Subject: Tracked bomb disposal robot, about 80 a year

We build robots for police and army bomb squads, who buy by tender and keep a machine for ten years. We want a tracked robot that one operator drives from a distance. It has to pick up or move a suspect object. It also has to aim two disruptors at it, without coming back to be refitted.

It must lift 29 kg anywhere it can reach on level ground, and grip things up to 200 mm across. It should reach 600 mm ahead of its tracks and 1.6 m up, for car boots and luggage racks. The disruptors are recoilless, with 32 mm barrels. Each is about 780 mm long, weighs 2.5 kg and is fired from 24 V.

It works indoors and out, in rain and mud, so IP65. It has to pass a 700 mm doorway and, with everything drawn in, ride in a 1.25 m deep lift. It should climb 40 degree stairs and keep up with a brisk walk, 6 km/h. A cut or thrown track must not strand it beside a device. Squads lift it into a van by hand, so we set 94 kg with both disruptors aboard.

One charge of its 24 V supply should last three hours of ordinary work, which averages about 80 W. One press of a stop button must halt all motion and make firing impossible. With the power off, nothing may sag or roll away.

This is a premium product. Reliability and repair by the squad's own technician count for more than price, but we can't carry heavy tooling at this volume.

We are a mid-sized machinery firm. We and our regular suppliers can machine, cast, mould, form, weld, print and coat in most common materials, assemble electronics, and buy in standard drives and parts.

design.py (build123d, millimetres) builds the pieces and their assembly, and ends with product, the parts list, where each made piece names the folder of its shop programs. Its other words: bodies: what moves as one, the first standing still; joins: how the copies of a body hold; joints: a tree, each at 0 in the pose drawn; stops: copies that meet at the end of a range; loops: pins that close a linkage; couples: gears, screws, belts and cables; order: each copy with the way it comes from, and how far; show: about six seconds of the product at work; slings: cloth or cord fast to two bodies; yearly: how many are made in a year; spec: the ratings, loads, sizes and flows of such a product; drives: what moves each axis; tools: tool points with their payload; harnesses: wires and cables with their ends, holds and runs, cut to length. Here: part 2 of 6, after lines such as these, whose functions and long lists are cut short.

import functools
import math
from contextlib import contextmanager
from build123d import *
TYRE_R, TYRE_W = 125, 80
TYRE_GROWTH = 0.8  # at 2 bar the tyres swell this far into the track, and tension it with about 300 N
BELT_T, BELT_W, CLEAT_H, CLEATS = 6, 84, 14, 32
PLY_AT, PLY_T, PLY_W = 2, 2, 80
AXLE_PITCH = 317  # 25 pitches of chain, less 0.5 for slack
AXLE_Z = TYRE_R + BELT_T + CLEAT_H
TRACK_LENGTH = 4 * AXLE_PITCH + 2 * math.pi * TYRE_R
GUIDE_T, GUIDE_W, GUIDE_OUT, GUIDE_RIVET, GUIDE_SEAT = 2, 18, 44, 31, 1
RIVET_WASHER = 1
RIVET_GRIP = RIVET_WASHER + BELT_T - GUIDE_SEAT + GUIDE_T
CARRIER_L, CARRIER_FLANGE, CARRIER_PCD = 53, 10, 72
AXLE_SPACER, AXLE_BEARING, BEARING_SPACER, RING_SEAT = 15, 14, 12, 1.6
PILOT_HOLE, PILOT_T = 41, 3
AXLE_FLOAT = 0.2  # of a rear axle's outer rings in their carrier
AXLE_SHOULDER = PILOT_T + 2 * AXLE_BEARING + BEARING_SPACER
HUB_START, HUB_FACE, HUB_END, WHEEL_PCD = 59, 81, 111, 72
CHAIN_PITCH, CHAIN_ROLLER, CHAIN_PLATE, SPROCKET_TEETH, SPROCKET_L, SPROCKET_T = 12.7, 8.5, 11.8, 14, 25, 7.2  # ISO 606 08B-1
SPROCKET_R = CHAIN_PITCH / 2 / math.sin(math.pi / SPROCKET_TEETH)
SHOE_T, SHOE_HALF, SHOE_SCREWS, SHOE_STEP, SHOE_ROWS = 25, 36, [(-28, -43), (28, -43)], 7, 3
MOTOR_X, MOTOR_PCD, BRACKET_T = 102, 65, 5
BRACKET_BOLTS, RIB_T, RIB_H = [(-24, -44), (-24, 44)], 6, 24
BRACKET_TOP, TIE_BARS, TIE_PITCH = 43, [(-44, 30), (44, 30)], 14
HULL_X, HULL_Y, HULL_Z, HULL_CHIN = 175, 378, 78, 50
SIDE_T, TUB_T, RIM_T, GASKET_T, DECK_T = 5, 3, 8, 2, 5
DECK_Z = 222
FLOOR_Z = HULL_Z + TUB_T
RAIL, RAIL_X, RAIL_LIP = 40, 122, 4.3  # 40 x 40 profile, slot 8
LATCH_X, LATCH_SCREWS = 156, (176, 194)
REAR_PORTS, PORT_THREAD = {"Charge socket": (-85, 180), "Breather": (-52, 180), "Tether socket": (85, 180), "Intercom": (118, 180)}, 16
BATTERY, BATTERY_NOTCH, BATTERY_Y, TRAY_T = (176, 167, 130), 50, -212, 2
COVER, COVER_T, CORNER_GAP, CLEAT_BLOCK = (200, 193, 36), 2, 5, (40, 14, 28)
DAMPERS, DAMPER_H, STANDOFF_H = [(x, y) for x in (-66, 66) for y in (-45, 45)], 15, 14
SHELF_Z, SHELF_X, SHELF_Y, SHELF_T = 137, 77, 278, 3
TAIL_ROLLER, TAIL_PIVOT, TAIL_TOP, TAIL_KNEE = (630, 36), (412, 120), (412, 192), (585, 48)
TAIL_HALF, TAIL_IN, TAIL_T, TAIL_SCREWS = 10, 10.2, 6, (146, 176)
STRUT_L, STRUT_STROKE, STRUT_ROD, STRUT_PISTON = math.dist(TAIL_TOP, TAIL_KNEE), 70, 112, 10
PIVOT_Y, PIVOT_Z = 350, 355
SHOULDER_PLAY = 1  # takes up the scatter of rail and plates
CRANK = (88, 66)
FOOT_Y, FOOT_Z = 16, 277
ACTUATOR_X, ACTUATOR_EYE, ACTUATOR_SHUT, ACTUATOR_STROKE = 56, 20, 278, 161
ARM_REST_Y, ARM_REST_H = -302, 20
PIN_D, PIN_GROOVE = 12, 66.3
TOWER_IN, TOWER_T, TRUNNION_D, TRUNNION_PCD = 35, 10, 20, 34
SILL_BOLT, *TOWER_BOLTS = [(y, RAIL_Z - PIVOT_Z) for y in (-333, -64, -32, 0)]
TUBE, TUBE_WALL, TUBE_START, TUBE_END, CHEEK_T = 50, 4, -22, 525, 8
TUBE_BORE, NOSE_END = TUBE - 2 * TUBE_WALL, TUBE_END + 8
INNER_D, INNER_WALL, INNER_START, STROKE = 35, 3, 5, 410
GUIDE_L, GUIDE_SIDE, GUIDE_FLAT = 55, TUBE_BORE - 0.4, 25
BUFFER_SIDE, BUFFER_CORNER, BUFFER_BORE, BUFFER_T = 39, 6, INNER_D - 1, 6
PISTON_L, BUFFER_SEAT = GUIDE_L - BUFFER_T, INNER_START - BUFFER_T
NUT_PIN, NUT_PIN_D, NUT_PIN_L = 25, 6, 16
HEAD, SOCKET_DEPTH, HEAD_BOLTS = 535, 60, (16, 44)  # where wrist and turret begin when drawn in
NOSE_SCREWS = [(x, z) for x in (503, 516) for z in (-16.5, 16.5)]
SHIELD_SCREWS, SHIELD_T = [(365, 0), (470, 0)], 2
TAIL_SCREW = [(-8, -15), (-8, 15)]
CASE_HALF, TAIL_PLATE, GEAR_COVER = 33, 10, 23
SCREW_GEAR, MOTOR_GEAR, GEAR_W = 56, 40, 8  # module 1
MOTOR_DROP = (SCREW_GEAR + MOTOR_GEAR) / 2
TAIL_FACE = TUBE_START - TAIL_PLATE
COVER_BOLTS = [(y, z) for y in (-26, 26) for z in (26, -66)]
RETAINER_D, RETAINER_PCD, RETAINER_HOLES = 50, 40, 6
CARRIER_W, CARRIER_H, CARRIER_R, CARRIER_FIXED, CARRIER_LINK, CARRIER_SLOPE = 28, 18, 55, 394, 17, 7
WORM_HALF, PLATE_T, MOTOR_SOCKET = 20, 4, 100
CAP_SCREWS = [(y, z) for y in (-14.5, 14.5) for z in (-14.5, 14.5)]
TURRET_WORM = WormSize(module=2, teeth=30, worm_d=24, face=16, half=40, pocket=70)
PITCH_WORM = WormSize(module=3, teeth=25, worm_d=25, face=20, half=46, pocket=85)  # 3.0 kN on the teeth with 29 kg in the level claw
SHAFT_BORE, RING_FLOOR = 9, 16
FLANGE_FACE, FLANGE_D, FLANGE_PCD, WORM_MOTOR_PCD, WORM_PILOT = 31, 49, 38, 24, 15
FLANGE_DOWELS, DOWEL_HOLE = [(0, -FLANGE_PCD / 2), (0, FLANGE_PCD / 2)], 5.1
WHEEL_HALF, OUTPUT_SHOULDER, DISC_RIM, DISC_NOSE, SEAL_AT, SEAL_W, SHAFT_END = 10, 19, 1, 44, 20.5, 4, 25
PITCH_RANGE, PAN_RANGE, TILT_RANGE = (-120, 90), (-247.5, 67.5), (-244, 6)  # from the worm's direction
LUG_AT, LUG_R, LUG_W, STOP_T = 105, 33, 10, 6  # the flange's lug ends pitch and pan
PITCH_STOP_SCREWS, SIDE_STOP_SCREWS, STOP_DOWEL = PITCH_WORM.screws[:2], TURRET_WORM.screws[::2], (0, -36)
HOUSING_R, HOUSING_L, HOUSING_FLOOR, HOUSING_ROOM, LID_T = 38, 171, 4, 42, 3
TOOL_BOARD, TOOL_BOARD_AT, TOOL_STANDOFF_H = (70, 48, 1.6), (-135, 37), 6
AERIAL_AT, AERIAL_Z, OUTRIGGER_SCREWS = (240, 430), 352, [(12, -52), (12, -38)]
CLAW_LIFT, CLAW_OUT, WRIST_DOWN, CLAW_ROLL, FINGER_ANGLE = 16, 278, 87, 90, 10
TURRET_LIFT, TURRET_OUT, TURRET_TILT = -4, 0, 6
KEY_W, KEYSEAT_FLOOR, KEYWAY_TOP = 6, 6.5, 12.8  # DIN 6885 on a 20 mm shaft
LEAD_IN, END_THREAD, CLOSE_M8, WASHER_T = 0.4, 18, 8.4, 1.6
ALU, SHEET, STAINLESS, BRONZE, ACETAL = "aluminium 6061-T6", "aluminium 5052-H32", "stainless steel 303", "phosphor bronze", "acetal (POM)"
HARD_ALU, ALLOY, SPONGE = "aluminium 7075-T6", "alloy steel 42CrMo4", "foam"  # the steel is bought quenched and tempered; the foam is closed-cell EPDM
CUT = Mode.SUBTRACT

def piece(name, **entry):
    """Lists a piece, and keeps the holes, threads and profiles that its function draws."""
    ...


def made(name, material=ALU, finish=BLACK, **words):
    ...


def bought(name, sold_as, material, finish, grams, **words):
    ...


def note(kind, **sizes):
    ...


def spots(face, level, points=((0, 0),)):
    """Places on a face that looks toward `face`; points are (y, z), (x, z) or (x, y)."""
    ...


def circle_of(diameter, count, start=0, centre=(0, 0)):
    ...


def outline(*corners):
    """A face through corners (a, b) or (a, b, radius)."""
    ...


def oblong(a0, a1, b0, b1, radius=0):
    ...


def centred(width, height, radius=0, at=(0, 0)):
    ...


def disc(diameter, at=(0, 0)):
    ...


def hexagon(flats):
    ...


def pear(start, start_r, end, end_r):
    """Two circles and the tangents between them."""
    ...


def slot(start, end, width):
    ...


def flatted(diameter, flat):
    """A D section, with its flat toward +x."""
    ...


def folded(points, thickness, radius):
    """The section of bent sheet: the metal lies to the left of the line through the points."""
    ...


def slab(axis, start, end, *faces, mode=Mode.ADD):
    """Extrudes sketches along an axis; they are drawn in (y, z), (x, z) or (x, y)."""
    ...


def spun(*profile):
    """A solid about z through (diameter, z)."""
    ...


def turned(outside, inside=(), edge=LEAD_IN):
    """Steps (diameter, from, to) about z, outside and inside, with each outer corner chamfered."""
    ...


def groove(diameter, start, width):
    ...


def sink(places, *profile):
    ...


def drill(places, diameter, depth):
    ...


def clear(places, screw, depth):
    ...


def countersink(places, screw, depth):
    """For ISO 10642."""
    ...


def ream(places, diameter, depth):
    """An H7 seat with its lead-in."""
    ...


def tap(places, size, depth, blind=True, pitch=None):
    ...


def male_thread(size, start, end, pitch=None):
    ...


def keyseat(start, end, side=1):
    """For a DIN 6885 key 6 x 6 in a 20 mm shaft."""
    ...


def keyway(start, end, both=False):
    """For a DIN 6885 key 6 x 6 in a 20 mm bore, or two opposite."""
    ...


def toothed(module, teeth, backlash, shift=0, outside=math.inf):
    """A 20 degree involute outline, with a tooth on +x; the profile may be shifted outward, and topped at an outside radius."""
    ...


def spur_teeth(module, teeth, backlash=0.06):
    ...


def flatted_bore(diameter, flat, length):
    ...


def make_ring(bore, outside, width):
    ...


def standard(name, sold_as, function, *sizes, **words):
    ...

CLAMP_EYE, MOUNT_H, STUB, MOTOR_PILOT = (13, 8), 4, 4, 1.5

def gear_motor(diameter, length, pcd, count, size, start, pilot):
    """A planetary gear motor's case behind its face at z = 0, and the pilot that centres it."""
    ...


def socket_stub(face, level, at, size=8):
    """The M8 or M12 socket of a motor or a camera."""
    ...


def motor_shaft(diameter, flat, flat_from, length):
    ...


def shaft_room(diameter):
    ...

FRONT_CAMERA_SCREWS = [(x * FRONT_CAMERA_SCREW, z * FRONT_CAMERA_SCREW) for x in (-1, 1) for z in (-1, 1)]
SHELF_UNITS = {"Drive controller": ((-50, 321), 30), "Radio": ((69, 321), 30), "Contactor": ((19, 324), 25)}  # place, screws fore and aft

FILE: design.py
@bought("Deck latch", "draw latch 70 x 24 with hook, stainless", "stainless steel 304", "stainless steel", 70)
def make_deck_latch():
    with BuildPart() as latch:
        slab("X", -12, 12, outline((0, 166), (0, 202), (-12, 202, 3), (-15, 170, 3), (-18, 162), (-14, 162), (-9, 166)))
        slab("X", -7, 7, oblong(-20, -2, 170, 199), mode=CUT)
        slab("X", -10, 10, outline((-6, 201), (-6, DECK_Z, 2), (9, DECK_Z), (9, DECK_Z + 4), (-10, DECK_Z + 4, 5), (-10, 201)))
        clear(spots("-Y", -2, [(0, z) for z in LATCH_SCREWS]), 3, 2)
    return latch.part


@bought("Front camera", "flange camera 12 V 2 W with infrared ring and flange gasket, IP67", "aluminium", "black paint", 90)
def make_front_camera():
    with BuildPart() as camera:
        slab("Z", 0, 3, centred(43, 43, 5))
        turned([(32, -32, 1), (38, 1, 7)])
        sink(spots("+Z", 7), (33, 0), (31, -2), (14, -2), (12, -4))
        slab("Z", 5, 6.5, *[disc(4, p) for p in circle_of(23, 10)])
        clear(spots("+Z", 3, FRONT_CAMERA_SCREWS), 3, 3)
    return camera.part


@bought("Battery", "lithium iron phosphate battery pack 25.6 V 12.5 Ah, 80 A, 120 A for 10 s, with cell protection, 80 A slow fuse on its SB50 socket, 15 A fuse on its XT30 charging socket, and two padded handles", "lithium iron phosphate cells and ABS", "dark grey plastic", 4000)
def make_battery():
    width, length, height = BATTERY
    with BuildPart() as battery:
        slab("Z", 0, height, centred(width, length, 6))
        chamfer(battery.edges().group_by(Axis.Z)[0], 2)
        slab("Z", height - 24, height, oblong(-44, 26, length / 2 - BATTERY_NOTCH, length), mode=CUT)
        slab("Z", height, DECK_Z + GASKET_T + COVER[2] - COVER_T - FLOOR_Z - TRAY_T, *[centred(24, 120, 4, (x, 0)) for x in (-70, 70)])
        slab("X", -width / 2, width / 2, centred(90, 28, 8, (0, height + 16)), mode=CUT)
    return battery.part


def flanged_box(name, width, length, height):
    half = SHELF_UNITS[name][1]
    slab("Z", 0, 3, centred(width, 2 * half + 8, 3))
    slab("Z", 3, height, centred(width, length, 3))
    clear(spots("+Z", 3, [(0, -half), (0, half)]), 3, 3)


@bought("Drive controller", "two-channel dc motor controller 24 V 2 x 60 A peak, with RS-485 and brake outputs", "aluminium", "blue paint", 320)
def make_drive_controller():
    with BuildPart() as controller:
        flanged_box("Drive controller", 88, 52, 26)
    return controller.part


@bought("Radio", "radio unit 12 V 8 W: 900 MHz data, 2.4 GHz video and audio, with tether port, intercom port and run output", "aluminium", "aluminium", 260)
def make_radio():
    with BuildPart() as radio:
        flanged_box("Radio", 52, 52, 24)
    return radio.part


@bought("Contactor", "gas-tight contactor unit 24 V 100 A, coil 3 W, with self-resetting breakers: 60 A and 30 A switched, and a resettable fuse 2 A unswitched", "PA6", "black plastic", 230)
def make_contactor():
    with BuildPart() as contactor:
        flanged_box("Contactor", 44, 38, 34)
    return contactor.part


@bought("Tray damper", "rubber buffer 15 x 15, M4 tapped at both ends", "rubber NR and steel", "black rubber", 8)
def make_tray_damper():
    with BuildPart() as damper:
        turned([(15, 0, DAMPER_H)])
        tap(spots("+Z", DAMPER_H) + spots("-Z", 0), 4, 6.6, blind=False)
    return damper.part


def standoff(height, stud, depth):
    with BuildPart() as post:
        slab("Z", 0, height, hexagon(5.5))
        slab("Z", -stud, 0, disc(3))
        male_thread(3, 0, -stud)
        tap(spots("+Z", height), 3, depth, blind=False)
    return post.part


@bought("Standoff", "hexagon standoff M3 x 14, male and female", "brass", "brass", 3)
def make_standoff():
    return standoff(STANDOFF_H, 5, 8)


@bought("Short standoff", "hexagon standoff M3 x 6, male and female", "brass", "brass", 1)
def make_short_standoff():
    return standoff(TOOL_STANDOFF_H, LID_T, 4.5)


def panel_socket(thread, pitch, flats, barrel, height):
    with BuildPart() as socket:
        slab("Z", 0, 3, hexagon(flats))
        turned([(thread, -10, 1), (barrel, 1, height)])
        male_thread(thread, 0, -10, pitch)
    return socket.part


@bought("Arm socket", "panel socket M23, 19 pins, 16 of 8 A and 3 of 10 A, for 1 mm2, IP67, thread M20 x 1.5", "brass", "black paint", 50)
def make_arm_socket():
    return panel_socket(20, 1.5, 25, 23, 8)


@bought("Module socket", "panel socket M12, IP67, thread M16 x 1.5", "brass", "black paint", 18)
def make_module_socket():
    return panel_socket(16, 1.5, 19, 12, 7)


@bought("Aerial socket", "SMA to U.FL bulkhead adapter 50 ohm, thread M8 x 0.75", "brass", "brass", 6)
def make_aerial_socket():
    return panel_socket(8, 0.75, 11, 6.4, 8)


@bought("Power switch", "lit rotary switch 16 mm, 24 V 5 A, IP67", "PA6", "black plastic", 20)
def make_power_switch():
    with BuildPart() as switch:
        panel_unit(16, (24, 0, 6), (20, 6, 10))
        slab("Z", 10, 20, centred(6, 20, 2))
    return switch.part


@bought("Breather", "screw-in membrane vent M16 x 1.5, ePTFE, IP67", "PA6", "black plastic", 5)
def make_breather():
    with BuildPart() as vent:
        turned([(PORT_THREAD, -10, 0), (22, 0, 8)])
        male_thread(PORT_THREAD, 0, -10, 1.5)
        slab("Z", -10, 4, disc(11), mode=CUT)
        slab("Z", 4.5, 6.5, centred(24, 6), centred(6, 24), mode=CUT)
    return vent.part


@bought("Charge socket", "panel socket M12 power, 3 pins, 16 A, IP67, with cap, thread M16 x 1.5", "brass", "black paint", 20)
def make_charge_socket():
    return panel_socket(PORT_THREAD, 1.5, 19, 15, 12)


@bought("Tether socket", "panel socket M12, 4 pins, IP67, with cap, thread M16 x 1.5", "brass", "black paint", 20)
def make_tether_socket():
    return panel_socket(PORT_THREAD, 1.5, 19, 14, 10)


def panel_unit(depth, *head):
    turned([(PORT_THREAD - 1, -depth, -10), (PORT_THREAD, -10, 0), *head])
    male_thread(PORT_THREAD, 0, -10, 1.5)


@bought("Stop button", "emergency stop button 16 mm, 30 mm head, twist release, 1 NC, IP67", "PA6", "red plastic", 22)
def make_stop_button():
    with BuildPart() as button:
        panel_unit(22, (22, 0, 5), (14, 5, 10), (30, 10, 20))
    return button.part


@bought("Arming key switch", "panel key switch 16 mm, 2 positions, maintained, 1 NO, 24 V 3 A, IP67", "brass", "chrome", 28)
def make_arming_key_switch():
    with BuildPart() as switch:
        panel_unit(22, (20, 0, 5))
        slab("Z", 1, 5, centred(1.6, 7), mode=CUT)
    return switch.part


@bought("Intercom", "panel loudspeaker 8 ohm 2 W with microphone, IP67, thread M16 x 1.5", "PA6", "black plastic", 35)
def make_intercom():
    with BuildPart() as intercom:
        panel_unit(11, (40, 0, 14))
        slab("Z", 12, 14, *[disc(3, at) for at in circle_of(26, 10) + circle_of(13, 5)], mode=CUT)
    return intercom.part


@bought("Panel nut", "thin panel nut M16 x 1.5", "brass", "brass", 3)
def make_panel_nut():
    with BuildPart() as nut:
        slab("Z", 0, 4, hexagon(19))
        tap(spots("+Z", 4), PORT_THREAD, 4, blind=False, pitch=1.5)
    return nut.part


def arm_rest(height):
    with BuildPart() as rest:
        turned([(36, 0, height)], [(9, 0, 5), (17, 5, height)], edge=1)
    return rest.part


@bought("Arm rest", "rubber bumper 36 x 20 with steel washer, for M8", "rubber NR and steel", "black rubber", 26)
def make_arm_rest():
    return arm_rest(ARM_REST_H)


@bought("Claw arm rest", "rubber bumper 36 x 14 with steel washer, for M8", "rubber NR and steel", "black rubber", 20)
def make_claw_arm_rest():
    return arm_rest(ARM_REST_H + TURRET_WORM.half - PITCH_WORM.half)


# ================================================================ anti-flip bar
@made("Tail bracket")
def make_tail_bracket():
    y, z = TAIL_PIVOT
    with BuildPart() as bracket:
        slab("X", -TAIL_HALF, TAIL_HALF, outline((HULL_Y, 132), (y - 8, z - 14, 10), (y + 14, z - 14, 10), (TAIL_TOP[0] + 11, 203, 8), (HULL_Y, 203)))
        slab("Z", 171, 204, oblong(-6.3, 6.3, 399, 440, 3.5), mode=CUT)
        tap(spots("-Y", HULL_Y, [(0, z) for z in TAIL_SCREWS]), 8, 15)
        ream(spots("+X", TAIL_HALF, [TAIL_PIVOT]), PIN_D, 2 * TAIL_HALF)
        ream(spots("+X", TAIL_HALF, [TAIL_TOP]), 8, 2 * TAIL_HALF)
    return bracket.part


@made("Tail arm")
def make_tail_arm():
    (y0, z0), (y1, z1) = TAIL_PIVOT, TAIL_ROLLER
    with BuildPart() as arm:
        slab("X", 0, TAIL_T, outline((y0 - 14, z0 + 26, 10), (y0 - 6, 54, 10), (y1 + 13, z1 - 14, 11), (y1 + 13, z1 + 14, 11), (TAIL_KNEE[0], TAIL_KNEE[1] + 14, 20), (y0 + 93, 64, 120)))
        slab("X", 0, TAIL_T, *[disc(9, (y0 + 8 + 20 * k, 64 - 2.7 * k)) for k in range(8)], mode=CUT)
        clear(spots("+X", TAIL_T, [TAIL_PIVOT, TAIL_KNEE]), 8, TAIL_T)
        ream(spots("+X", TAIL_T, [TAIL_ROLLER]), PIN_D, TAIL_T)
    return arm.part


@made("Tail sleeve", BRONZE, "bronze")
def make_tail_sleeve():  # the bolts clamp the arms on it, and leave the hinge free
    return spacer(8.2, PIN_D - 0.06, 2 * TAIL_IN)


GAS_SPRING = "gas spring with eyes 8/18 and end buffers, stroke 70, length 225, 400 N"


@bought("Gas spring tube", GAS_SPRING, "mild steel S235", "black paint", 105)
def make_gas_spring_tube():
    piston = STRUT_L - STRUT_ROD
    with BuildPart() as tube:
        turned([(18, 7, 134)])
        slab("X", -TAIL_HALF, TAIL_HALF, disc(22) - disc(PIN_D + 0.1))
        slab("Z", piston - STRUT_STROKE, piston + STRUT_PISTON, disc(15), mode=CUT)
        slab("Z", piston, 134, disc(8.1), mode=CUT)
    return tube.part


@bought("Gas spring rod", GAS_SPRING, "steel C35", "black chrome", 62)
def make_gas_spring_rod():
    with BuildPart() as rod:
        turned([(14.9, -STRUT_ROD, STRUT_PISTON - STRUT_ROD), (8, STRUT_PISTON - STRUT_ROD, -5)])
        slab("X", -6, 6, disc(16) - disc(8.1))
    return rod.part


def shoulder_screw(diameter, length, thread, thread_length, head, height):
    """ISO 7379."""
    with BuildPart() as pin:
        turned([(thread, -length - thread_length, -length), (diameter - 0.04, -length, 0), (head, 0, height)], edge=0.2)
        slab("Z", height - 2.5, height, hexagon(diameter / 2), mode=CUT)
        male_thread(thread, -length, -length - thread_length)
    return pin.part


@bought("Strut screw", "shoulder screw 8 x 20, M6, ISO 7379, 12.9, zinc flake", "steel", "zinc steel", 15)
def make_strut_screw():
    return shoulder_screw(8, 2 * TAIL_HALF, 6, 11, 13, 5.5)


def clipped_pin(diameter, groove_at):
    with BuildPart() as pin:
        turned([(diameter, -groove_at - 4, groove_at + 4)])
        for start in (groove_at, -groove_at - 1.15):
            groove(9, start, 1.15)  # DIN 6799
    return pin.part


@made("Tail axle", STAINLESS, "stainless steel")
def make_tail_axle():
    return clipped_pin(PIN_D - 0.04, TAIL_IN + TAIL_T + 24.6)


@made("Tail roller", ACETAL, "grey plastic")
def make_tail_roller():
    with BuildPart() as roller:
        turned([(56, 0, 24)], [(PIN_D + 0.2, 0, 24)], edge=2)
    return roller.part


# ================================================================ drive: z runs outward from the hull's side
@made("Axle carrier")
def make_axle_carrier():
    with BuildPart() as carrier:
        turned([(86, 0, CARRIER_FLANGE), (56, CARRIER_FLANGE, CARRIER_L)], [(52.4, 0, RING_SEAT), (47, RING_SEAT, AXLE_SHOULDER), (41, AXLE_SHOULDER, CARRIER_L - 7), (35, CARRIER_L - 7, CARRIER_L)])
        tap(spots("-Z", 0, circle_of(CARRIER_PCD, 4, 45)), 6, CARRIER_FLANGE, blind=False)
    return carrier.part


@made("Carrier pilot", ALU, "aluminium")
def make_carrier_pilot():  # centres the carrier in the hull's side, and holds its bearings in
    with BuildPart() as pilot:
        turned([(PILOT_HOLE - 0.15, 0.5 - SIDE_T, 0), (46.96, 0, PILOT_T)], [(36, 0.5 - SIDE_T, 2), (41, 2, PILOT_T)], edge=0.3)
    return pilot.part


@piece("Carrier O-ring", bought="ORING 47x2", material="rubber NBR")
def make_carrier_o_ring():
    with BuildPart() as ring:
        Torus(24.5, 1)
    return ring.part


AXLE_END = -AXLE_SPACER - 2 * SPROCKET_L
AXLE_KEYS, AXLE_KEY_L = (AXLE_END + 5, HUB_START + 7), 40


@made("Axle", ALLOY, "zinc steel")
def make_axle():
    with BuildPart() as axle:
        turned([(20, AXLE_END + 0.5, AXLE_SHOULDER), (25, AXLE_SHOULDER, HUB_START), (19.98, HUB_START, HUB_END - 0.5)])
        tap(spots("-Z", AXLE_END + 0.5) + spots("+Z", HUB_END - 0.5), 8, END_THREAD)
        for start in AXLE_KEYS:
            keyseat(start, start + AXLE_KEY_L)
    return axle.part


def spacer(bore, outside, length):
    with BuildPart() as ring:
        turned([(outside, 0, length)], [(bore, 0, length)], edge=0.3)
    return ring.part


@made("Axle spacer", ALU, "aluminium")
def make_axle_spacer():
    return spacer(20.2, 27, AXLE_SPACER + PILOT_T)


@made("Bearing spacer", ALU, "aluminium")
def make_bearing_spacer():
    return spacer(20.2, 27, BEARING_SPACER)


@made("Outer ring spacer", ALU, "aluminium")
def make_outer_ring_spacer():  # lets a rear axle's ball bearing take the thrust both ways
    return spacer(41, 46.8, BEARING_SPACER - AXLE_FLOAT)


@made("Sprocket spacer", ALU, "aluminium")
def make_sprocket_spacer():
    with BuildPart() as ring:
        turned([(34, 0, SPROCKET_L)], [(20.2, 0, SPROCKET_L)])
        keyway(0, SPROCKET_L)
    return ring.part


@made("Wheel hub")
def make_wheel_hub():
    with BuildPart() as hub:
        turned([(40, HUB_START, HUB_FACE - 10), (88, HUB_FACE - 10, HUB_FACE), (35.9, HUB_FACE, HUB_END)], [(20, HUB_START, HUB_END)])
        keyway(HUB_START, HUB_END)
        drill(spots("+Z", HUB_FACE, circle_of(63, 4)), 20, 10)
        tap(spots("+Z", HUB_FACE, circle_of(WHEEL_PCD, 4, 45)), 8, 10, blind=False)
    return hub.part


WHEEL = "pneumatic wheel 4.10/3.50-4, 250 x 80, four-bolt steel rim"


@bought("Wheel rim", WHEEL, "steel", "black paint", 650)
def make_wheel_rim():
    half = [(36, 2), (96, 2), (100, 26), (106, 31), (122, 33), (128, 37), (131, 35), (124, 30), (108, 28), (104, 24)]
    with BuildPart() as rim:
        add(spun(*half, *[(d, -z) for d, z in half[::-1]]))
        clear(spots("+Z", 2, circle_of(WHEEL_PCD, 4, 45)), 8, 4)
    return rim.part


@bought("Tyre", WHEEL, "rubber", "black rubber", 1150)
def make_tyre():
    blocks, dimple = 30, 8
    half = [(52, 24), (54, 28), (62, 30), (74, TYRE_W / 2, 25), (114, TYRE_W / 2, 14), (119, 22), (TYRE_R + TYRE_GROWTH, 19)]
    with BuildPart() as tyre:
        revolve(Plane.XZ * outline(*half, *[(p[0], -p[1], *p[2:]) for p in half[::-1]]), Axis.Z)
        add([spun((2 * TYRE_R - 10, z), (2 * TYRE_R + 2, z), (2 * TYRE_R + 2, z + 4), (2 * TYRE_R - 10, z + 4)) for z in (-13, 9)], mode=CUT)
        add([spun((190, s * 41), (190, s * 39), (194, s * 39), (194, s * 41)) for s in (-1, 1)], mode=CUT)  # a ring on each side wall
        notch = outline((100, 42), (109, 32), (TYRE_R - 6, 12), (TYRE_R - 6, -12), (109, -32), (100, -42), (TYRE_R + 2, -42), (TYRE_R + 2, 42))
        extrude([Rot(0, 0, (k + 0.5) * 360 / blocks) * (Plane.XZ * notch) for k in range(blocks)], amount=3.5, both=True, mode=CUT)
        dimples = [Plane.XZ * oblong(floor, TYRE_R + 2, z - dimple / 2, z + dimple / 2) for floor, z in ((113, -24.5), (TYRE_R - 3, 0), (113, 24.5))]
        extrude([Rot(0, 0, k * 360 / blocks) * section for k in range(blocks) for section in dimples], amount=dimple / 2, both=True, mode=CUT)
    return tyre.part


def on_track(count):
    """The place on the belt's inner face, so many cleats from the top of the front tyre: z looks outward."""
    run = count * TRACK_LENGTH / CLEATS
    lap, run = divmod(run, TRACK_LENGTH / 2)
    wrap = math.degrees(max(run - 2 * AXLE_PITCH, 0) / TYRE_R)
    return Rot(180 * lap, 0, 0) * Pos(0, min(run, 2 * AXLE_PITCH) - AXLE_PITCH, 0) * Rot(-wrap, 0, 0) * Pos(0, 0, TYRE_R)


GUIDE_PLACES = [on_track(k + 0.9) * Pos(0, 0, GUIDE_SEAT) * Rot(0, 0, turn) for k in range(0, CLEATS, 2) for turn in (0, 180)]
RIVET_PLACES = [place * Pos(GUIDE_RIVET, 0, BELT_T - GUIDE_SEAT) for place in GUIDE_PLACES]


def track_band(inside, thickness):
    """A layer of the belt, so far from its inner face."""
    loop = lambda depth: slot((-AXLE_PITCH, 0), (AXLE_PITCH, 0), 2 * (TYRE_R + depth))
    return loop(inside + thickness) - loop(inside)


def plain_ply():
    with BuildPart() as ply:
        slab("X", -PLY_W / 2, PLY_W / 2, track_band(PLY_AT, PLY_T))
    return ply.part


@bought("Track ply", "endless polyester cord belt EP250/2, 80 x 2 x 2066, 20 kN, rubberised for bonding", "polyester fabric and rubber", "black rubber", 380)
def make_track_ply():  # takes the track's pull and the guides' rivets, and is drilled with the track
    with BuildPart() as ply:
        add(plain_ply())
        drill(RIVET_PLACES, 5, BELT_T)
    return ply.part


@made("Track", "rubber NR", "black rubber")
def make_track():
    taper = lambda foot, top: outline((-foot / 2, BELT_T - 2), (foot / 2, BELT_T - 2), (top / 2, BELT_T + CLEAT_H), (-top / 2, BELT_T + CLEAT_H))
    with BuildPart() as cleat:
        slab("X", -BELT_W / 2, BELT_W / 2, taper(30, 14))
        slab("Y", -15, 15, taper(BELT_W, BELT_W - 16), mode=Mode.INTERSECT)
    groove_section = outline((-5, -1), (5, -1), (3, 0.5), (-3, 0.5))  # the ribs between the grooves bite on the tyres' tread
    seat = oblong(GUIDE_RIVET - 8.2, GUIDE_OUT, -GUIDE_W / 2 - 0.1, GUIDE_W / 2 + 0.1)  # keeps a guide from turning on its rivet
    claws = [centred(8, 8, at=(s * BELT_W / 2, 0)) for s in (-1, 1)]  # where the mould holds the ply's edges
    with BuildPart() as track:
        slab("X", -BELT_W / 2, BELT_W / 2, track_band(0, BELT_T))
        extrude([on_track(k + step) * (Plane.YZ * groove_section) for k in range(CLEATS) for step in (0.15, 0.4, 0.65)], amount=BELT_W / 2, both=True, mode=CUT)
        add([on_track(k + 0.4) * cleat.part for k in range(CLEATS)])
        extrude([place * seat for place in GUIDE_PLACES], amount=-2 * GUIDE_SEAT, mode=CUT)
        extrude([on_track(k + 0.4) * Pos(0, 0, PLY_AT - 1) * claw for k in range(0, CLEATS, 2) for claw in claws], amount=PLY_T + 2, mode=CUT)
        note("envelope", shape=track.part + plain_ply())
        add(plain_ply(), mode=CUT)
        drill(RIVET_PLACES, 5, BELT_T)
    return track.part


@made("Track guide", "steel C45", "black paint")
def make_track_guide():
    half, depth = GUIDE_W / 2, 50
    with BuildPart() as guide:
        slab("Y", -half, half, folded([(GUIDE_OUT, -depth), (GUIDE_OUT, 0), (GUIDE_RIVET - 8, 0)], GUIDE_T, 3))
        slab("X", 0, GUIDE_OUT, slot((0, half - depth), (0, half), 2 * half) - slot((0, half - depth), (0, -17), 8), mode=Mode.INTERSECT)
        drill(spots("+Z", 0, [(GUIDE_RIVET, 0)]), 5.2, GUIDE_T)
    return guide.part


@piece("Track rivet", bought=f"RIVET 5x{RIVET_GRIP}", finish="zinc steel")
def make_track_rivet():
    end = -RIVET_GRIP
    with BuildPart() as rivet:
        revolve(Plane.XZ * outline((0, 3), (2.9, 3, 4), (4.4, 0), (2.5, 0), (2.5, end), (4.4, end), (2.9, end - 3, 4), (0, end - 3)), Axis.Z)
    return rivet.part


@bought("Rivet washer", "large washer ISO 7093 M5, 5.3 x 15 x 1", "steel", "zinc steel", 1.2)
def make_rivet_washer():
    return make_ring(5.3, 15, RIVET_WASHER)


@bought("Sprocket", "sprocket 08B-1, 14 teeth, bore 20, keyway 6", "steel C45", "steel", 240)
def make_sprocket():
    gap = pear((SPROCKET_R, 0), 0.505 * CHAIN_ROLLER, (SPROCKET_R + 6, 0), 6.9)
    with BuildPart() as sprocket:
        slab("Z", -SPROCKET_T, 0, disc(61.8) - [Rot(0, 0, 90 + 360 * k / SPROCKET_TEETH) * gap for k in range(SPROCKET_TEETH)])
        slab("Z", -SPROCKET_L, 0, disc(41))
        slab("Z", -SPROCKET_L, 0, disc(20), mode=CUT)
        keyway(-SPROCKET_L, 0)
    return sprocket.part


def roller_chain(links, span):
    """Round two like sprockets at x = 0 and x = span; its plates are drawn as bands, and its runs without sag."""
    wrap = circle_of(2 * SPROCKET_R, SPROCKET_TEETH, 90)[1:SPROCKET_TEETH // 2]
    rollers = [(k * span / links, s * SPROCKET_R) for k in range(links + 1) for s in (-1, 1)] + wrap + [(span - x, y) for x, y in wrap]
    band = slot((0, 0), (span, 0), 2 * SPROCKET_R + CHAIN_PLATE) - slot((0, 0), (span, 0), 2 * SPROCKET_R - CHAIN_PLATE)
    with BuildPart() as chain:
        slab("Z", -7.4, -3.9, band)
        slab("Z", -3.9, 3.9, *[disc(CHAIN_ROLLER, p) for p in rollers])
        slab("Z", 3.9, 7.4, band)
    return chain.part


def chain(name, span):
    links = round(span / CHAIN_PITCH)
    count = 2 * links + SPROCKET_TEETH
    return standard(name, f"roller chain 08B-1, simplex, {count} pitches", roller_chain, links, span, material="steel", finish="grey steel", grams=round(8.8 * count))


@made("Chain shoe", ACETAL, "white plastic")
def make_chain_shoe():
    """Carries an axle chain's lower run over the floor rib. Set up hole by hole, by 42 in all, it takes up 15 mm of chain, which is more than a pitch."""
    top, low, arch = -round(SPROCKET_R + CHAIN_PLATE / 2 + 0.2, 1), FLOOR_Z + 1.5 - AXLE_Z, FLOOR_Z + 18 - AXLE_Z
    half = [(19, arch, 5.5), (19, low, 2), (SHOE_HALF, low, 2), (SHOE_HALF + 10, top - 4, 2), (SHOE_HALF, top, 30)]
    with BuildPart() as shoe:
        slab("X", -SHOE_T, 0, outline(*half, *[(-y, z, r) for y, z, r in half[::-1]]))
        clear(spots("-X", -SHOE_T, [(y, z - k * SHOE_STEP) for y, z in SHOE_SCREWS for k in range(SHOE_ROWS)]), 5, SHOE_T)
    return shoe.part


@made("Motor bracket", SHEET, "aluminium")
def make_motor_bracket():
    low, half = FLOOR_Z - AXLE_Z, 52
    with BuildPart() as bracket:
        slab("Y", -half, half, folded([(-40, low), (BRACKET_T, low), (BRACKET_T, BRACKET_TOP)], BRACKET_T, 8))
        clear(spots("+X", BRACKET_T, TIE_BARS), 3, BRACKET_T)
        drill(spots("+X", BRACKET_T), 44.2, BRACKET_T)
        clear(spots("+X", BRACKET_T, circle_of(MOTOR_PCD, 4, 45)), 6, BRACKET_T)
        slab("Z", low, low + BRACKET_T, *[slot((x, y - 2 * math.copysign(1, y)), (x, 1.3 * y), 9) for x, y in BRACKET_BOLTS], mode=CUT)  # the slots tension the chain
    return bracket.part


@made("Tie bar", SHEET, "aluminium")
def make_tie_bar():
    hole = TIE_BARS[0][1]
    with BuildPart() as bar:
        slab("Y", -8, 8, folded([(0, hole - 6), (0, BRACKET_TOP), (5 - 2 * MOTOR_X, BRACKET_TOP)], SHELF_T, SHELF_T))
        slab("Z", hole, BRACKET_TOP, *[centred(3.5, 8, 1, (min((k + 0.5) * TIE_PITCH - MOTOR_X, -14), 0)) for k in range(-7, 7)], mode=CUT)
        tap(spots("+X", 0, [(0, hole)]), 3, SHELF_T, blind=False)
    return bar.part


DRIVE_MOTOR = "planetary gear motor 80 mm, 24 V 500 W, 20:1, 150 rpm, 30 N m, spring brake 4 N m"


@bought("Drive motor", DRIVE_MOTOR, "steel", "black paint", 3900)
def make_drive_motor():
    with BuildPart() as motor:
        add(gear_motor(80, 196, MOTOR_PCD, 4, 6, 45, 44))
        shaft_room(20)
    return motor.part


SPROCKET_FACE = HULL_X - AXLE_SPACER - SPROCKET_L - MOTOR_X


@bought("Drive motor shaft", DRIVE_MOTOR, "steel C45", "steel", 120)
def make_drive_motor_shaft():
    seat = SPROCKET_FACE - SPROCKET_L
    with BuildPart() as shaft:
        add(motor_shaft(20, 0, seat, SPROCKET_FACE - 0.5))
        slab("Z", MOTOR_PILOT + 1, seat, disc(25))
        slab("Z", seat + 2, SPROCKET_FACE - 2, oblong(KEYSEAT_FLOOR, KEYSEAT_FLOOR + KEY_W, -KEY_W / 2, KEY_W / 2))
        tap(spots("+Z", SPROCKET_FACE - 0.5), 8, END_THREAD)
    return shaft.part


# ================================================================ shoulders
@made("Tower")
def make_tower():
    low = DECK_Z - PIVOT_Z
    with BuildPart() as tower:
        slab("X", 0, TOWER_T, outline((-76, low, 2), (28, low, 2), (28, 28, 28), (-28, 28, 28), (-28, -55, 30), (-76, low + RAIL, 8)))
        ream(spots("+X", TOWER_T), TRUNNION_D, TOWER_T)
        tap(spots("+X", TOWER_T, circle_of(TRUNNION_PCD, 3, 90) + OUTRIGGER_SCREWS), 5, TOWER_T, blind=False)
        drill(spots("+X", TOWER_T, TOWER_BOLTS), CLOSE_M8, TOWER_T)
        drill(spots("+X", TOWER_T, [(-16, z) for z in (-38, -54, -70)]), 9, TOWER_T)
    return tower.part


@made("Sill")
def make_sill():  # ties the actuators' lower pin to the tower
    thick, low, top = TOWER_IN - RAIL / 2, DECK_Z - PIVOT_Z + 1, DECK_Z - PIVOT_Z + RAIL
    y, z = pin = (FOOT_Y - PIVOT_Y, FOOT_Z - PIVOT_Z)
    with BuildPart() as sill:
        slab("X", 0, thick, outline((28, low, 3), (28, top, 3), (-76, top), (y + 30, top - 8, 12), (y + 10, z + 12, 11), (y - 12, z + 12, 11), (y - 12, low + 8, 8), (-76, low)))
        middle = (low + top) / 2
        slab("X", 0, thick, pear((-285, middle - 0.5), 6, (-203, middle), 9), pear((-176, middle), 10, (-92, middle), 12), mode=CUT)
        drill(spots("+X", thick, [SILL_BOLT, *TOWER_BOLTS]), CLOSE_M8, thick)
        drill(spots("+X", thick, [pin]), PIN_D + 0.2, thick)
    return sill.part

@made("Trunnion", STAINLESS, "blackened steel")
def make_trunnion():
    with BuildPart() as trunnion:
        turned([(TRUNNION_D - 0.04, TUBE / 2 + 0.5 - TOWER_IN - TOWER_T, 0), (46, 0, PLATE_T)])
        clear(spots("+Z", PLATE_T, circle_of(TRUNNION_PCD, 3, 90)), 5, PLATE_T)
    return trunnion.part


@made("Shoulder bush", BRONZE, "bronze")
def make_shoulder_bush():
    flange = TOWER_IN - TUBE / 2 - CHEEK_T - SHOULDER_PLAY / 2
    with BuildPart() as bush:
        turned([(24.07, 0.5 - CHEEK_T, 0), (32, 0, flange)], [(TRUNNION_D + 0.15, 0.5 - CHEEK_T, flange)])
    return bush.part


@made("Cheek")
def make_cheek():  # pivot and crank are reamed in line, after welding
    with BuildPart() as cheek:
        slab("Y", 0, CHEEK_T, outline((-18, -19, 8), (150, -19, 8), (150, 19, 12), (CRANK[0] + 10, CRANK[1] + 16, 14), (CRANK[0] - 10, CRANK[1] + 16, 14), (20, 19, 30), (-18, 19, 8)))
        ream(spots("+Y", CHEEK_T), 24, CHEEK_T)
        ream(spots("+Y", CHEEK_T, [CRANK]), PIN_D, CHEEK_T)
        slab("Y", 0, CHEEK_T, slot((44, 0), (130, 0), 20), mode=CUT)  # welded round inside too
        drill(spots("+Y", CHEEK_T, [(CRANK[0] - 18, 38), (CRANK[0] + 14, 38)]), PIN_D + 0.2, CHEEK_T)
    return cheek.part


@made("Actuator pin", ALLOY, "zinc steel")
def make_actuator_pin():
    return clipped_pin(PIN_D - 0.04, PIN_GROOVE)


EYE_IN = ACTUATOR_X - ACTUATOR_EYE / 2 - 0.2


@made("Crank spacer")
def make_crank_spacer():
    return spacer(PIN_D + 0.2, 28, TUBE - 0.4)


@made("Crank collar", BRONZE, "bronze")
def make_crank_collar():
    return spacer(PIN_D + 0.2, 22, EYE_IN - TUBE / 2 - CHEEK_T)


@made("Foot collar")
def make_foot_collar():
    return spacer(PIN_D + 0.2, 18, EYE_IN - TOWER_IN)


ACTUATOR = "electric linear actuator 24 V, 3000 N, 8 mm/s, 3.3 A, self-locking, with end switches set to stroke 161"
ROD_L = 240


@bought("Actuator housing", ACTUATOR, "PA6 and steel", "#2e3036 plastic", 1150)
def make_actuator_housing():
    with BuildPart() as housing:
        slab("Z", 20, 140, pear((0, 0), 21, (28, 0), 26))
        fillet(housing.edges().group_by(Axis.Z)[0] + housing.edges().group_by(Axis.Z)[-1], 6)
        slab("Z", 58, 59, pear((0, 0), 22, (28, 0), 27) - pear((0, 0), 20.4, (28, 0), 25.4), mode=CUT)  # the seam between gear case and motor cover
        add(spun((0, 130), (40, 130), (36, 160), (32, 160), (32, 140), (0, 140)))  # the tube's collar
        slab("Y", -ACTUATOR_EYE / 2, ACTUATOR_EYE / 2, pear((0, 0), 11, (0, 18), 14) - disc(PIN_D + 0.05))
        slab("Z", ACTUATOR_SHUT - ROD_L, 140, disc(24.2), mode=CUT)
    return housing.part


@bought("Actuator tube", ACTUATOR, "aluminium", "aluminium", 180)
def make_actuator_tube():
    stop = ACTUATOR_SHUT - ROD_L + ACTUATOR_STROKE + 15
    with BuildPart() as tube:
        turned([(32, 140, 228), (36, 228, 250)], [(24.2, 140, stop), (20.1, stop, 250)])
    return tube.part


@bought("Actuator rod", ACTUATOR, "stainless steel", "chrome", 330)
def make_actuator_rod():
    with BuildPart() as rod:
        turned([(24, -ROD_L, 15 - ROD_L), (ACTUATOR_EYE, 15 - ROD_L, 12)])
        slab("Y", -ACTUATOR_EYE, ACTUATOR_EYE, disc(PIN_D + 0.05), mode=CUT)
    return rod.part


# ================================================================ telescopes
CARRIER_SCREW = (CARRIER_FIXED + 8, 0)
ARM_CLAMP = (42, -5)


@made("Outer tube")
def make_outer_tube():  # precision drawn tube, bought with its bore to +-0.15
    with BuildPart() as tube:
        slab("X", TUBE_START, TUBE_END, centred(TUBE, TUBE) - centred(TUBE_BORE, TUBE_BORE))
        for face, side in (("+Y", 1), ("-Y", -1)):
            drill(spots(face, side * TUBE / 2), 25, TUBE_WALL)  # lets the reamer through both cheeks
            clear(spots(face, side * TUBE / 2, NOSE_SCREWS), 4, TUBE_WALL)
            tap(spots(face, side * TUBE / 2, SHIELD_SCREWS), 3, TUBE_WALL, blind=False)
        clear(spots("+Z", TUBE / 2, TAIL_SCREW) + spots("-Z", -TUBE / 2, TAIL_SCREW), 5, TUBE_WALL)
        tap(spots("+Z", TUBE / 2, [CARRIER_SCREW, ARM_CLAMP]), 3, TUBE_WALL, blind=False)
    return tube.part


@made("Side shield", SHEET)
def make_side_shield():
    with BuildPart() as shield:
        slab("Y", 0, SHIELD_T, outline((240, -24, 4), (340, -33, 20), (492, -33, 20), (492, 25, 20), (240, 25, 4)))
        clear(spots("+Y", SHIELD_T, SHIELD_SCREWS), 3, SHIELD_T)
    return shield.part


def nut_pins(radius):
    """On the diagonals, where the guide piston is thickest."""
    return [Pos(NUT_PIN, 0, 0) * Rot(45 + 90 * k, 0, 0) * Pos(0, 0, radius) for k in range(4)]


@made("Inner tube")
def make_inner_tube():  # precision drawn tube, bought with both diameters to +-0.08
    with BuildPart() as tube:
        slab("X", INNER_START, HEAD + SOCKET_DEPTH, disc(INNER_D) - disc(INNER_D - 2 * INNER_WALL))
        drill(nut_pins(INNER_D / 2)[:2], NUT_PIN_D, INNER_D)
        drill(spots("+Y", INNER_D / 2, [(HEAD + x, 0) for x in HEAD_BOLTS]), CLOSE_M8, INNER_D)
    return tube.part


@made("Guide piston", ACETAL, "white plastic")
def make_guide_piston():
    with BuildPart() as piston:
        slab("X", INNER_START, INNER_START + PISTON_L, centred(GUIDE_SIDE, GUIDE_SIDE))
        slab("X", INNER_START, INNER_START + PISTON_L, Rot(0, 0, 45) * centred(2 * GUIDE_FLAT, 2 * GUIDE_FLAT), mode=Mode.INTERSECT)
        ream(spots("+X", INNER_START + PISTON_L), INNER_D + 0.15, PISTON_L)
        drill(nut_pins(GUIDE_FLAT)[:2], NUT_PIN_D, 2 * GUIDE_FLAT)
    return piston.part


@made("Telescope buffer", "rubber NBR", "black rubber")
def make_telescope_buffer():  # 90 Shore A, one at each end of the stroke; the front one is stretched onto the inner tube and drawn free
    with BuildPart() as buffer:
        slab("X", 0, BUFFER_T, centred(BUFFER_SIDE, BUFFER_SIDE, BUFFER_CORNER) - disc(BUFFER_BORE))
    return buffer.part


@made("Nose bush", ACETAL, "black plastic")
def make_nose_bush():
    with BuildPart() as bush:
        slab("X", TUBE_END - GUIDE_L, TUBE_END, centred(GUIDE_SIDE, GUIDE_SIDE, 1))
        slab("X", TUBE_END, NOSE_END, centred(TUBE, TUBE, 2))
        ream(spots("-X", TUBE_END - GUIDE_L), INNER_D + 0.25, NOSE_END - TUBE_END + GUIDE_L)
        ream(spots("+X", NOSE_END), 42, SEAL_W)  # wiper
        tap(spots("+Y", GUIDE_SIDE / 2, NOSE_SCREWS) + spots("-Y", -GUIDE_SIDE / 2, NOSE_SCREWS), 4, 9)
    return bush.part


def gear_case_outline():
    return oblong(-CASE_HALF, CASE_HALF, -MOTOR_DROP - 25, CASE_HALF, 7)


TELESCOPE_MOTOR_L, TELESCOPE_MOTOR_PCD, TELESCOPE_PILOT = 120, 35, 22
RETAINER_SCREWS = circle_of(RETAINER_PCD, RETAINER_HOLES)


@made("Tail block")
def make_tail_block():
    rear = functools.partial(spots, "-X", TAIL_FACE)
    with BuildPart() as block:
        slab("X", TAIL_FACE, TUBE_START, gear_case_outline())
        slab("X", TUBE_START, BUFFER_SEAT, centred(GUIDE_SIDE, GUIDE_SIDE, 1))
        ream(rear(), 28, 16)  # two 7001 bearings, back to back
        drill(rear(), 23, BUFFER_SEAT - TAIL_FACE)
        ream(rear([(0, -MOTOR_DROP)]), TELESCOPE_PILOT, TAIL_PLATE)
        clear(rear(circle_of(TELESCOPE_MOTOR_PCD, 4, 45, (0, -MOTOR_DROP))), 4, TAIL_PLATE)
        tap(rear(COVER_BOLTS), 4, TAIL_PLATE, blind=False)
        tap(rear(RETAINER_SCREWS), 4, 8.2)
        tap(spots("+Z", GUIDE_SIDE / 2, TAIL_SCREW) + spots("-Z", -GUIDE_SIDE / 2, TAIL_SCREW), 5, 9.5)
    return block.part


@made("Bearing retainer", "stainless steel 304", "stainless steel")
def make_bearing_retainer():
    with BuildPart() as retainer:
        slab("X", TAIL_FACE - LID_T, TAIL_FACE, disc(RETAINER_D) - disc(23))
        clear(spots("+X", TAIL_FACE, RETAINER_SCREWS), 4, LID_T)
    return retainer.part


@made("Gear cover")
def make_gear_cover():
    with BuildPart() as cover:
        slab("X", TAIL_FACE - GEAR_COVER, TAIL_FACE, gear_case_outline())
        slab("X", TAIL_FACE - GEAR_COVER + 2, TAIL_FACE, pear((0, 0), SCREW_GEAR / 2 + 2.5, (0, -MOTOR_DROP), MOTOR_GEAR / 2 + 2.5), mode=CUT)
        clear(spots("+X", TAIL_FACE, COVER_BOLTS), 4, GEAR_COVER)
    return cover.part


def spur_gear(module, teeth, bore, flat, hub=0, hub_length=0):
    length, pilot = GEAR_W + hub_length, round(2 * flat - bore - 0.2, 1)
    with BuildPart() as gear:
        turned([(module * (teeth + 2) - 0.02, 0, GEAR_W)] + [(hub, GEAR_W, length)] * bool(hub), [(pilot, 0, length)], edge=0)
        spur_teeth(module, teeth)
        flatted_bore(bore, flat, length)
    return gear.part


@made("Screw gear", "steel C45", "blackened steel")
def make_screw_gear():
    with BuildPart() as gear:
        add(spur_gear(1, SCREW_GEAR, 12, 11, 16.5, 6))
        drill(spots("-Z", 0, circle_of(33, 6)), 12, GEAR_W)
    return gear.part


@made("Motor gear", "steel C45", "blackened steel")
def make_motor_gear():
    return spur_gear(1, MOTOR_GEAR, 8, 7)


LEAD_SCREW = "lead screw Tr16x4 x 517 with machined end and bronze nut"


@bought("Lead screw", LEAD_SCREW, "steel C45", "steel", 620)
def make_lead_screw():
    with BuildPart() as lead:
        turned([(10, -20, -13.8), (11.97, -13.8, 0), (12, 0, 16), (16, 16, 497)], edge=0.3)
        slab("Z", -14, 0.2, oblong(4.98, 7, -6, 6), mode=CUT)
        male_thread(10, -13.8, -20)
    return lead.part


@bought("Lead nut", LEAD_SCREW, "bronze", "bronze", 120)
def make_lead_nut():
    outside = INNER_D - 2 * INNER_WALL - 0.2
    with BuildPart() as nut:
        slab("X", INNER_START, INNER_START + 40, disc(outside) - disc(16.1))
        drill(nut_pins(outside / 2)[:2], NUT_PIN_D, outside)
    return nut.part


@bought("Nut pin", "spring pin ISO 8752 6 x 16", "spring steel", "blackened steel", 2)
def make_nut_pin():
    return make_ring(3.6, NUT_PIN_D, NUT_PIN_L)


@piece("Thin nut M10", bought="ISO4035 M10")
def make_thin_nut_m10():
    with BuildPart() as nut:
        slab("Z", 0, 5, hexagon(16) - disc(10))
    return nut.part


TELESCOPE_MOTOR = "planetary gear motor 42 mm, 24 V 5.8 A, 420 rpm, 2.4 N m, sealed, with a spring brake that holds 0.5 N m at the shaft and opens on the motor's own leads"


@bought("Telescope motor", TELESCOPE_MOTOR, "steel", "black paint", 780)
def make_telescope_motor():
    with BuildPart() as motor:
        add(gear_motor(42, TELESCOPE_MOTOR_L, TELESCOPE_MOTOR_PCD, 4, 4, 45, TELESCOPE_PILOT))
        socket_stub("-Z", -TELESCOPE_MOTOR_L, (0, 0), 12)
        slab("Z", 28 - TELESCOPE_MOTOR_L, 29 - TELESCOPE_MOTOR_L, disc(44) - disc(39), mode=CUT)  # the seam between motor and brake; the wrist motor has its brake within the same length
        shaft_room(8)
    return motor.part


@bought("Telescope motor shaft", TELESCOPE_MOTOR, "steel C45", "steel", 14)
def make_telescope_motor_shaft():
    return motor_shaft(8, 7, 16, 24)


def carrier_line(out, size):
    """The middle line of a cable carrier from its fixed end on the outer tube to its moving end: a run, the bend, and a sloping run."""
    start, end = Vector(CARRIER_FIXED, (TUBE + CARRIER_H) / 2), Vector(HEAD + out + size.chain_end, size.roof + CARRIER_H / 2)
    last, bend = end - Vector(CARRIER_LINK, 0), 250
    for _ in range(20):
        centre = Vector(bend, start.Y + CARRIER_R)
        ray = last - centre
        leave = centre + (ray.normalized() * CARRIER_R).rotate(Axis.Z, math.degrees(math.acos(CARRIER_R / ray.length)))
        line = Wire([Edge.make_line(start, (bend, start.Y)), Edge.make_three_point_arc((bend, start.Y), centre - Vector(CARRIER_R, 0), leave), Edge.make_line(leave, last)])
        bend += (line.length + CARRIER_LINK - CARRIER_LENGTH) / 2
    links = round(line.length / CARRIER_LINK)
    return [line.position_at(k / links) for k in range(links + 1)] + [end]


CARRIER_LENGTH = 41 * CARRIER_LINK


def cable_carrier(out, size):
    pins = carrier_line(out, size)
    ways = [(b - a).normalized() for a, b in zip(pins, pins[1:])]
    across = [(a + b).rotate(Axis.Z, 90) / (1 + a.dot(b)) * CARRIER_H / 2 for a, b in zip(ways[:1] + ways, ways + ways[-1:])]
    band = outline(*[tuple(p + n)[:2] for p, n in zip(pins, across)], *[tuple(p - n)[:2] for p, n in zip(pins, across)][::-1])
    links = [Pos((a + b) / 2) * Rot(0, 0, math.degrees(math.atan2(w.Y, w.X))) for a, b, w in zip(pins, pins[1:], ways)]
    bars = [place * centred(9, 1.8, at=(0, side * (CARRIER_H / 2 - 1.1))) for place in links[:-1] for side in (-1, 1)]
    feet = [p + Vector(8 * side, -CARRIER_H / 2) for p, side in ((pins[0], 1), (pins[-1], -1))]
    tabs = [oblong(p.X - 10, p.X + 6, p.Y, p.Y + 2) for p in feet]
    seams = [place * centred(2.5, CARRIER_H + 4, at=(CARRIER_LINK / 2 - 2, 0)) for place in links[:-1]]
    inner = CARRIER_W / 2 - 3
    with BuildPart() as carrier:
        slab("Y", -CARRIER_W / 2, -inner, band)
        slab("Y", -inner, inner, *bars, *tabs)
        slab("Y", inner, CARRIER_W / 2, band)
        for side in (-1, 1):
            slab("Y", side * CARRIER_W / 2, side * (inner + 1.5), *seams, mode=CUT)
        for p in feet:
            clear(spots("-Z", p.Y, [(p.X, 0)]), 3, 2)
    return carrier.part


JUNCTION, JUNCTION_SCREWS = (32, 24, 16), [(-10, 7), (10, -7)]
CARRIER = "energy chain 28 x 18, bend radius 55, 41 links, with end brackets"


@bought("Claw cable chain", CARRIER + ", for the claw arm", "PA6", "black plastic", 170, flexible=True)
def make_claw_cable_chain():
    return cable_carrier(CLAW_OUT, PITCH_WORM)


@bought("Turret cable chain", CARRIER + ", for the turret arm", "PA6", "black plastic", 170, flexible=True)
def make_turret_cable_chain():
    return cable_carrier(TURRET_OUT, TURRET_WORM)


@bought("Cable junction", "moulded cable junction 32 x 24 x 16 with two leads and a push-pull socket, IP67", "PA6", "black plastic", 14)
def make_cable_junction():
    with BuildPart() as junction:
        slab("Z", 0, JUNCTION[2], centred(*JUNCTION[:2], 3))
        clear(spots("+Z", JUNCTION[2], JUNCTION_SCREWS), 3, JUNCTION[2])
    return junction.part


# ================================================================ worm drive of wrist pitch, turret pan and turret tilt
def worm_case(size):
    with BuildPart() as case:
        slab("Y", -WORM_HALF, WORM_HALF, oblong(-size.half, size.half, -size.half, size.top, 2))
        drill(spots("+Y", WORM_HALF) + spots("-Y", -WORM_HALF), size.pocket + 3, DISC_RIM)  # the plates clamp the bearing discs' rims here
        ream(spots("+Y", WORM_HALF - DISC_RIM), size.pocket, 2 * WORM_HALF - DISC_RIM)
        ream(spots("+X", size.half, [(0, size.centres)]), 32, 2 * size.half)  # two 7002 bearings, face to face
        tap(spots("+Y", WORM_HALF, size.screws) + spots("-Y", -WORM_HALF, size.screws), 5, 12)
        tap(spots("+X", size.half, size.cap_screws) + spots("-X", -size.half, size.cap_screws), 4, 9.5)
    return case.part


@made("Worm case")
def make_worm_case():
    return worm_case(TURRET_WORM)


@made("Pitch case")
def make_pitch_case():
    return worm_case(PITCH_WORM)


def bearing_disc(size):
    seat, rim, end = OUTPUT_SHOULDER + 0.05, WORM_HALF - DISC_RIM, SEAL_AT + SEAL_W
    with BuildPart() as part:
        turned([(DISC_NOSE, WHEEL_HALF, WORM_HALF - 4), (size.pocket - 0.04, WORM_HALF - 4, rim), (size.pocket + 2.5, rim, WORM_HALF), (DISC_NOSE, WORM_HALF, end)],
               [(37, WHEEL_HALF, seat), (30, seat, SEAL_AT), (32, SEAL_AT, end)])  # 6904 bearing, shaft seal
    return part.part


@made("Bearing disc")
def make_bearing_disc():
    return bearing_disc(TURRET_WORM)


@made("Pitch bearing disc")
def make_pitch_bearing_disc():
    return bearing_disc(PITCH_WORM)


def worm_cap(thickness, bore):
    """A square flange whose spigot holds a worm bearing's outer ring."""
    spigot = TURRET_WORM.bearing + 9.05 - TURRET_WORM.half
    slab("Z", 0, thickness, centred(2 * WORM_HALF, 2 * WORM_HALF, 4))
    slab("Z", spigot, 0, disc(31.97) - disc(bore))
    countersink(spots("+Z", thickness, CAP_SCREWS), 4, thickness)


@made("Worm cap")
def make_worm_cap():
    with BuildPart() as cap:
        worm_cap(PLATE_T, 26)
    return cap.part


@made("Motor flange")
def make_motor_flange():
    with BuildPart() as flange:
        worm_cap(PLATE_T, WORM_PILOT)
        slab("Z", -4, -2, disc(22), mode=CUT)
        ream(spots("+Z", PLATE_T), WORM_PILOT, PLATE_T + 2)
        seats = circle_of(WORM_MOTOR_PCD, 4)
        drill(spots("-Z", -3, seats), 6.2, 3.4)
        clear(spots("+Z", PLATE_T, seats), 3, PLATE_T)
    return flange.part


def worm_shaft(size):
    pitch_r, thread, turns = size.worm_d / 2, 7 * size.module, 3
    root, tip = pitch_r - 1.2 * size.module, pitch_r + size.module
    half = lambda r: size.lead / 4 + (r - pitch_r) * math.tan(math.radians(20))
    section = Plane.XZ * outline((root, -half(root)), (tip + 0.3, -half(tip + 0.3)), (tip + 0.3, half(tip + 0.3)), (root, half(root)))
    turn = Solid.sweep(section, Wire([Edge.make_helix(size.lead, size.lead, pitch_r)]), is_frenet=True)
    neck, end = 2 * root - 0.7, size.bearing + 9
    with BuildPart() as worm:
        turned([(15, -end, -size.bearing), (neck, -size.bearing, -thread), (2 * tip, -thread, thread), (neck, thread, size.bearing), (15, size.bearing, end)], edge=0)
        for k in range(-turns, turns):
            add(Pos(0, 0, k * size.lead) * turn, mode=CUT)
        slab("Z", -end, 16 - end, flatted(8, 7), mode=CUT)
    return worm.part


def worm_wheel(size):
    """Throated: toward both faces the teeth rise round the worm."""
    pitch_r, worm_tip, half = size.module * size.teeth / 2, size.worm_d / 2 + size.module, size.face / 2
    twist = math.degrees(size.module / size.worm_d / pitch_r)
    section = lambda z: toothed(size.module, size.teeth, 0.15 * size.module, worm_tip - math.sqrt(worm_tip ** 2 - z * z), pitch_r + 1.35 * size.module)
    with BuildPart() as wheel:
        loft([Pos(0, 0, z) * Rot(0, 0, z * twist) * section(z) for z in (-half, -half / 2, 0, half / 2, half)], ruled=True)
        for side in (-1, 1):
            slab("Z", side * 4, side * half, disc(2 * pitch_r - 7 * size.module), mode=CUT)
        slab("Z", 1 - WHEEL_HALF, WHEEL_HALF - 1, disc(36))
        slab("Z", -WHEEL_HALF, WHEEL_HALF, disc(23.6))
        slab("Z", -WHEEL_HALF, WHEEL_HALF, disc(20), mode=CUT)
        keyway(-WHEEL_HALF, WHEEL_HALF, both=True)
    return wheel.part


@bought("Worm", "hardened worm shaft module 2, right hand, one start, pitch diameter 24, with machined ends", "steel", "steel", 150)
def make_worm():
    return worm_shaft(TURRET_WORM)


@bought("Worm wheel", "CuAl10Ni bronze worm wheel module 2, right hand, 30 teeth, throated, bore 20, two keyways 6", "bronze CuAl10Ni", "bronze", 280)
def make_worm_wheel():
    return worm_wheel(TURRET_WORM)


@bought("Pitch worm", "hardened and ground worm shaft module 3, right hand, one start, pitch diameter 25, with machined ends", "steel", "steel", 225)
def make_pitch_worm():
    return worm_shaft(PITCH_WORM)


@bought("Pitch worm wheel", "worm wheel module 3, right hand, 25 teeth, throated CuAl10Ni rim on a C45 hub, bore 20, two keyways 6", "bronze CuAl10Ni", "bronze", 530)
def make_pitch_worm_wheel():
    return worm_wheel(PITCH_WORM)


@bought("Wheel key", "parallel key DIN 6885 B 6 x 6 x 20", "steel C45", "steel", 6)
def make_wheel_key():  # square ends, so that it bears along the whole hub
    with BuildPart() as bar:
        slab("X", KEYSEAT_FLOOR, KEYSEAT_FLOOR + KEY_W, oblong(-KEY_W / 2, KEY_W / 2, 0, 2 * WHEEL_HALF))
    return bar.part


WORM_MOTOR = "planetary gear motor 32 mm, 24 V 2.7 A, 75 rpm, 5 N m, sealed, with a spring brake on two pins of its own"
WRIST_MOTOR = "planetary gear motor 32 mm, 24 V 4 A, 63 rpm, 9 N m, sealed, with a spring brake on two pins of its own"


def worm_motor(length):
    with BuildPart() as motor:
        add(gear_motor(31, length, WORM_MOTOR_PCD, 4, 3, 0, WORM_PILOT))
        socket_stub("-Y", -15, (0, -MOTOR_SOCKET))
        shaft_room(8)
    return motor.part


@bought("Worm motor", WORM_MOTOR, "steel", "black paint", 500)
def make_worm_motor():
    return worm_motor(105)


@bought("Wrist motor", WRIST_MOTOR, "steel", "black paint", 570)
def make_wrist_motor():
    return worm_motor(120)


@bought("Wrist motor shaft", WRIST_MOTOR, "steel C45", "steel", 12)
def make_wrist_motor_shaft():
    return motor_shaft(8, 7, 5, 21)


@bought("Worm motor shaft", WORM_MOTOR, "steel C45", "steel", 12)
def make_worm_motor_shaft():
    return motor_shaft(8, 7, 5, 21)


@made("Flange shaft", ALLOY, "zinc steel")
def make_flange_shaft():
    blank, half = 2 * LUG_R + 2, LUG_W / 2
    lug = Rot(0, 0, 90 - LUG_AT) * outline((0, -half), (LUG_R, -half, 2), (LUG_R, half, 2), (0, half))
    with BuildSketch() as flange:
        add(disc(FLANGE_D))
        add(lug)
        fillet([corner for corner in flange.vertices() if abs(Vector(corner).length - FLANGE_D / 2) < 0.01 and lug.distance_to(corner) < 0.01], 2.1)
    with BuildPart() as shaft:
        turned([(20, -SHAFT_END, OUTPUT_SHOULDER), (24, OUTPUT_SHOULDER, SHAFT_END), (blank, SHAFT_END, FLANGE_FACE), (15.96, FLANGE_FACE, FLANGE_FACE + 3)], [(SHAFT_BORE, -SHAFT_END, RING_FLOOR), (12.5, RING_FLOOR, FLANGE_FACE + 3)])
        slab("Z", SHAFT_END, FLANGE_FACE, disc(blank + 2) - flange.sketch, mode=CUT)
        groove(19, -OUTPUT_SHOULDER - 1.3, 1.3)  # DIN 471
        for side in (-1, 1):
            keyseat(-WHEEL_HALF - KEY_W / 2, WHEEL_HALF + KEY_W / 2, side)
        tap(spots("+Z", FLANGE_FACE, circle_of(FLANGE_PCD, 6)), 5, 6, blind=False)
        ream(spots("+Z", FLANGE_FACE, FLANGE_DOWELS), 4.98, 6)
    return shaft.part


def stop_outline(blank, span, at, follower, reach):
    """What is left of a blank where the follower, drawn on +x, has swept through the span."""
    ends = [at + end for end in span]
    rim = [Vector(reach, 0).rotate(Axis.Z, angle) for angle in (ends[0], sum(ends) / 2, ends[1])]
    swept = Face(Wire([Edge.make_line((0, 0), rim[0]), Edge.make_three_point_arc(*rim), Edge.make_line(rim[2], (0, 0))]))
    return max((blank - disc(FLANGE_D + 4) - swept - [Rot(0, 0, end) * follower for end in ends]).faces(), key=lambda face: face.area)


def lug_stop(blank, span, holes):
    reach = LUG_R + 0.4
    slab("Y", 0, STOP_T, stop_outline(blank, span, LUG_AT, oblong(0, reach, -LUG_W / 2, LUG_W / 2), reach))
    countersink(spots("+Y", STOP_T, holes), 5, STOP_T)


def side_stop_blank():
    return oblong(-TURRET_WORM.half - 4, -20, -TURRET_WORM.half, 28, 3)


@made("Pitch stop", HARD_ALU)
def make_pitch_stop():
    with BuildPart() as stop:
        lug_stop(oblong(-PITCH_WORM.half, PITCH_WORM.half, -PITCH_WORM.half, -10, 3), PITCH_RANGE, PITCH_STOP_SCREWS)
        ream(spots("+Y", STOP_T, [STOP_DOWEL]), 4.98, STOP_T)
    return stop.part
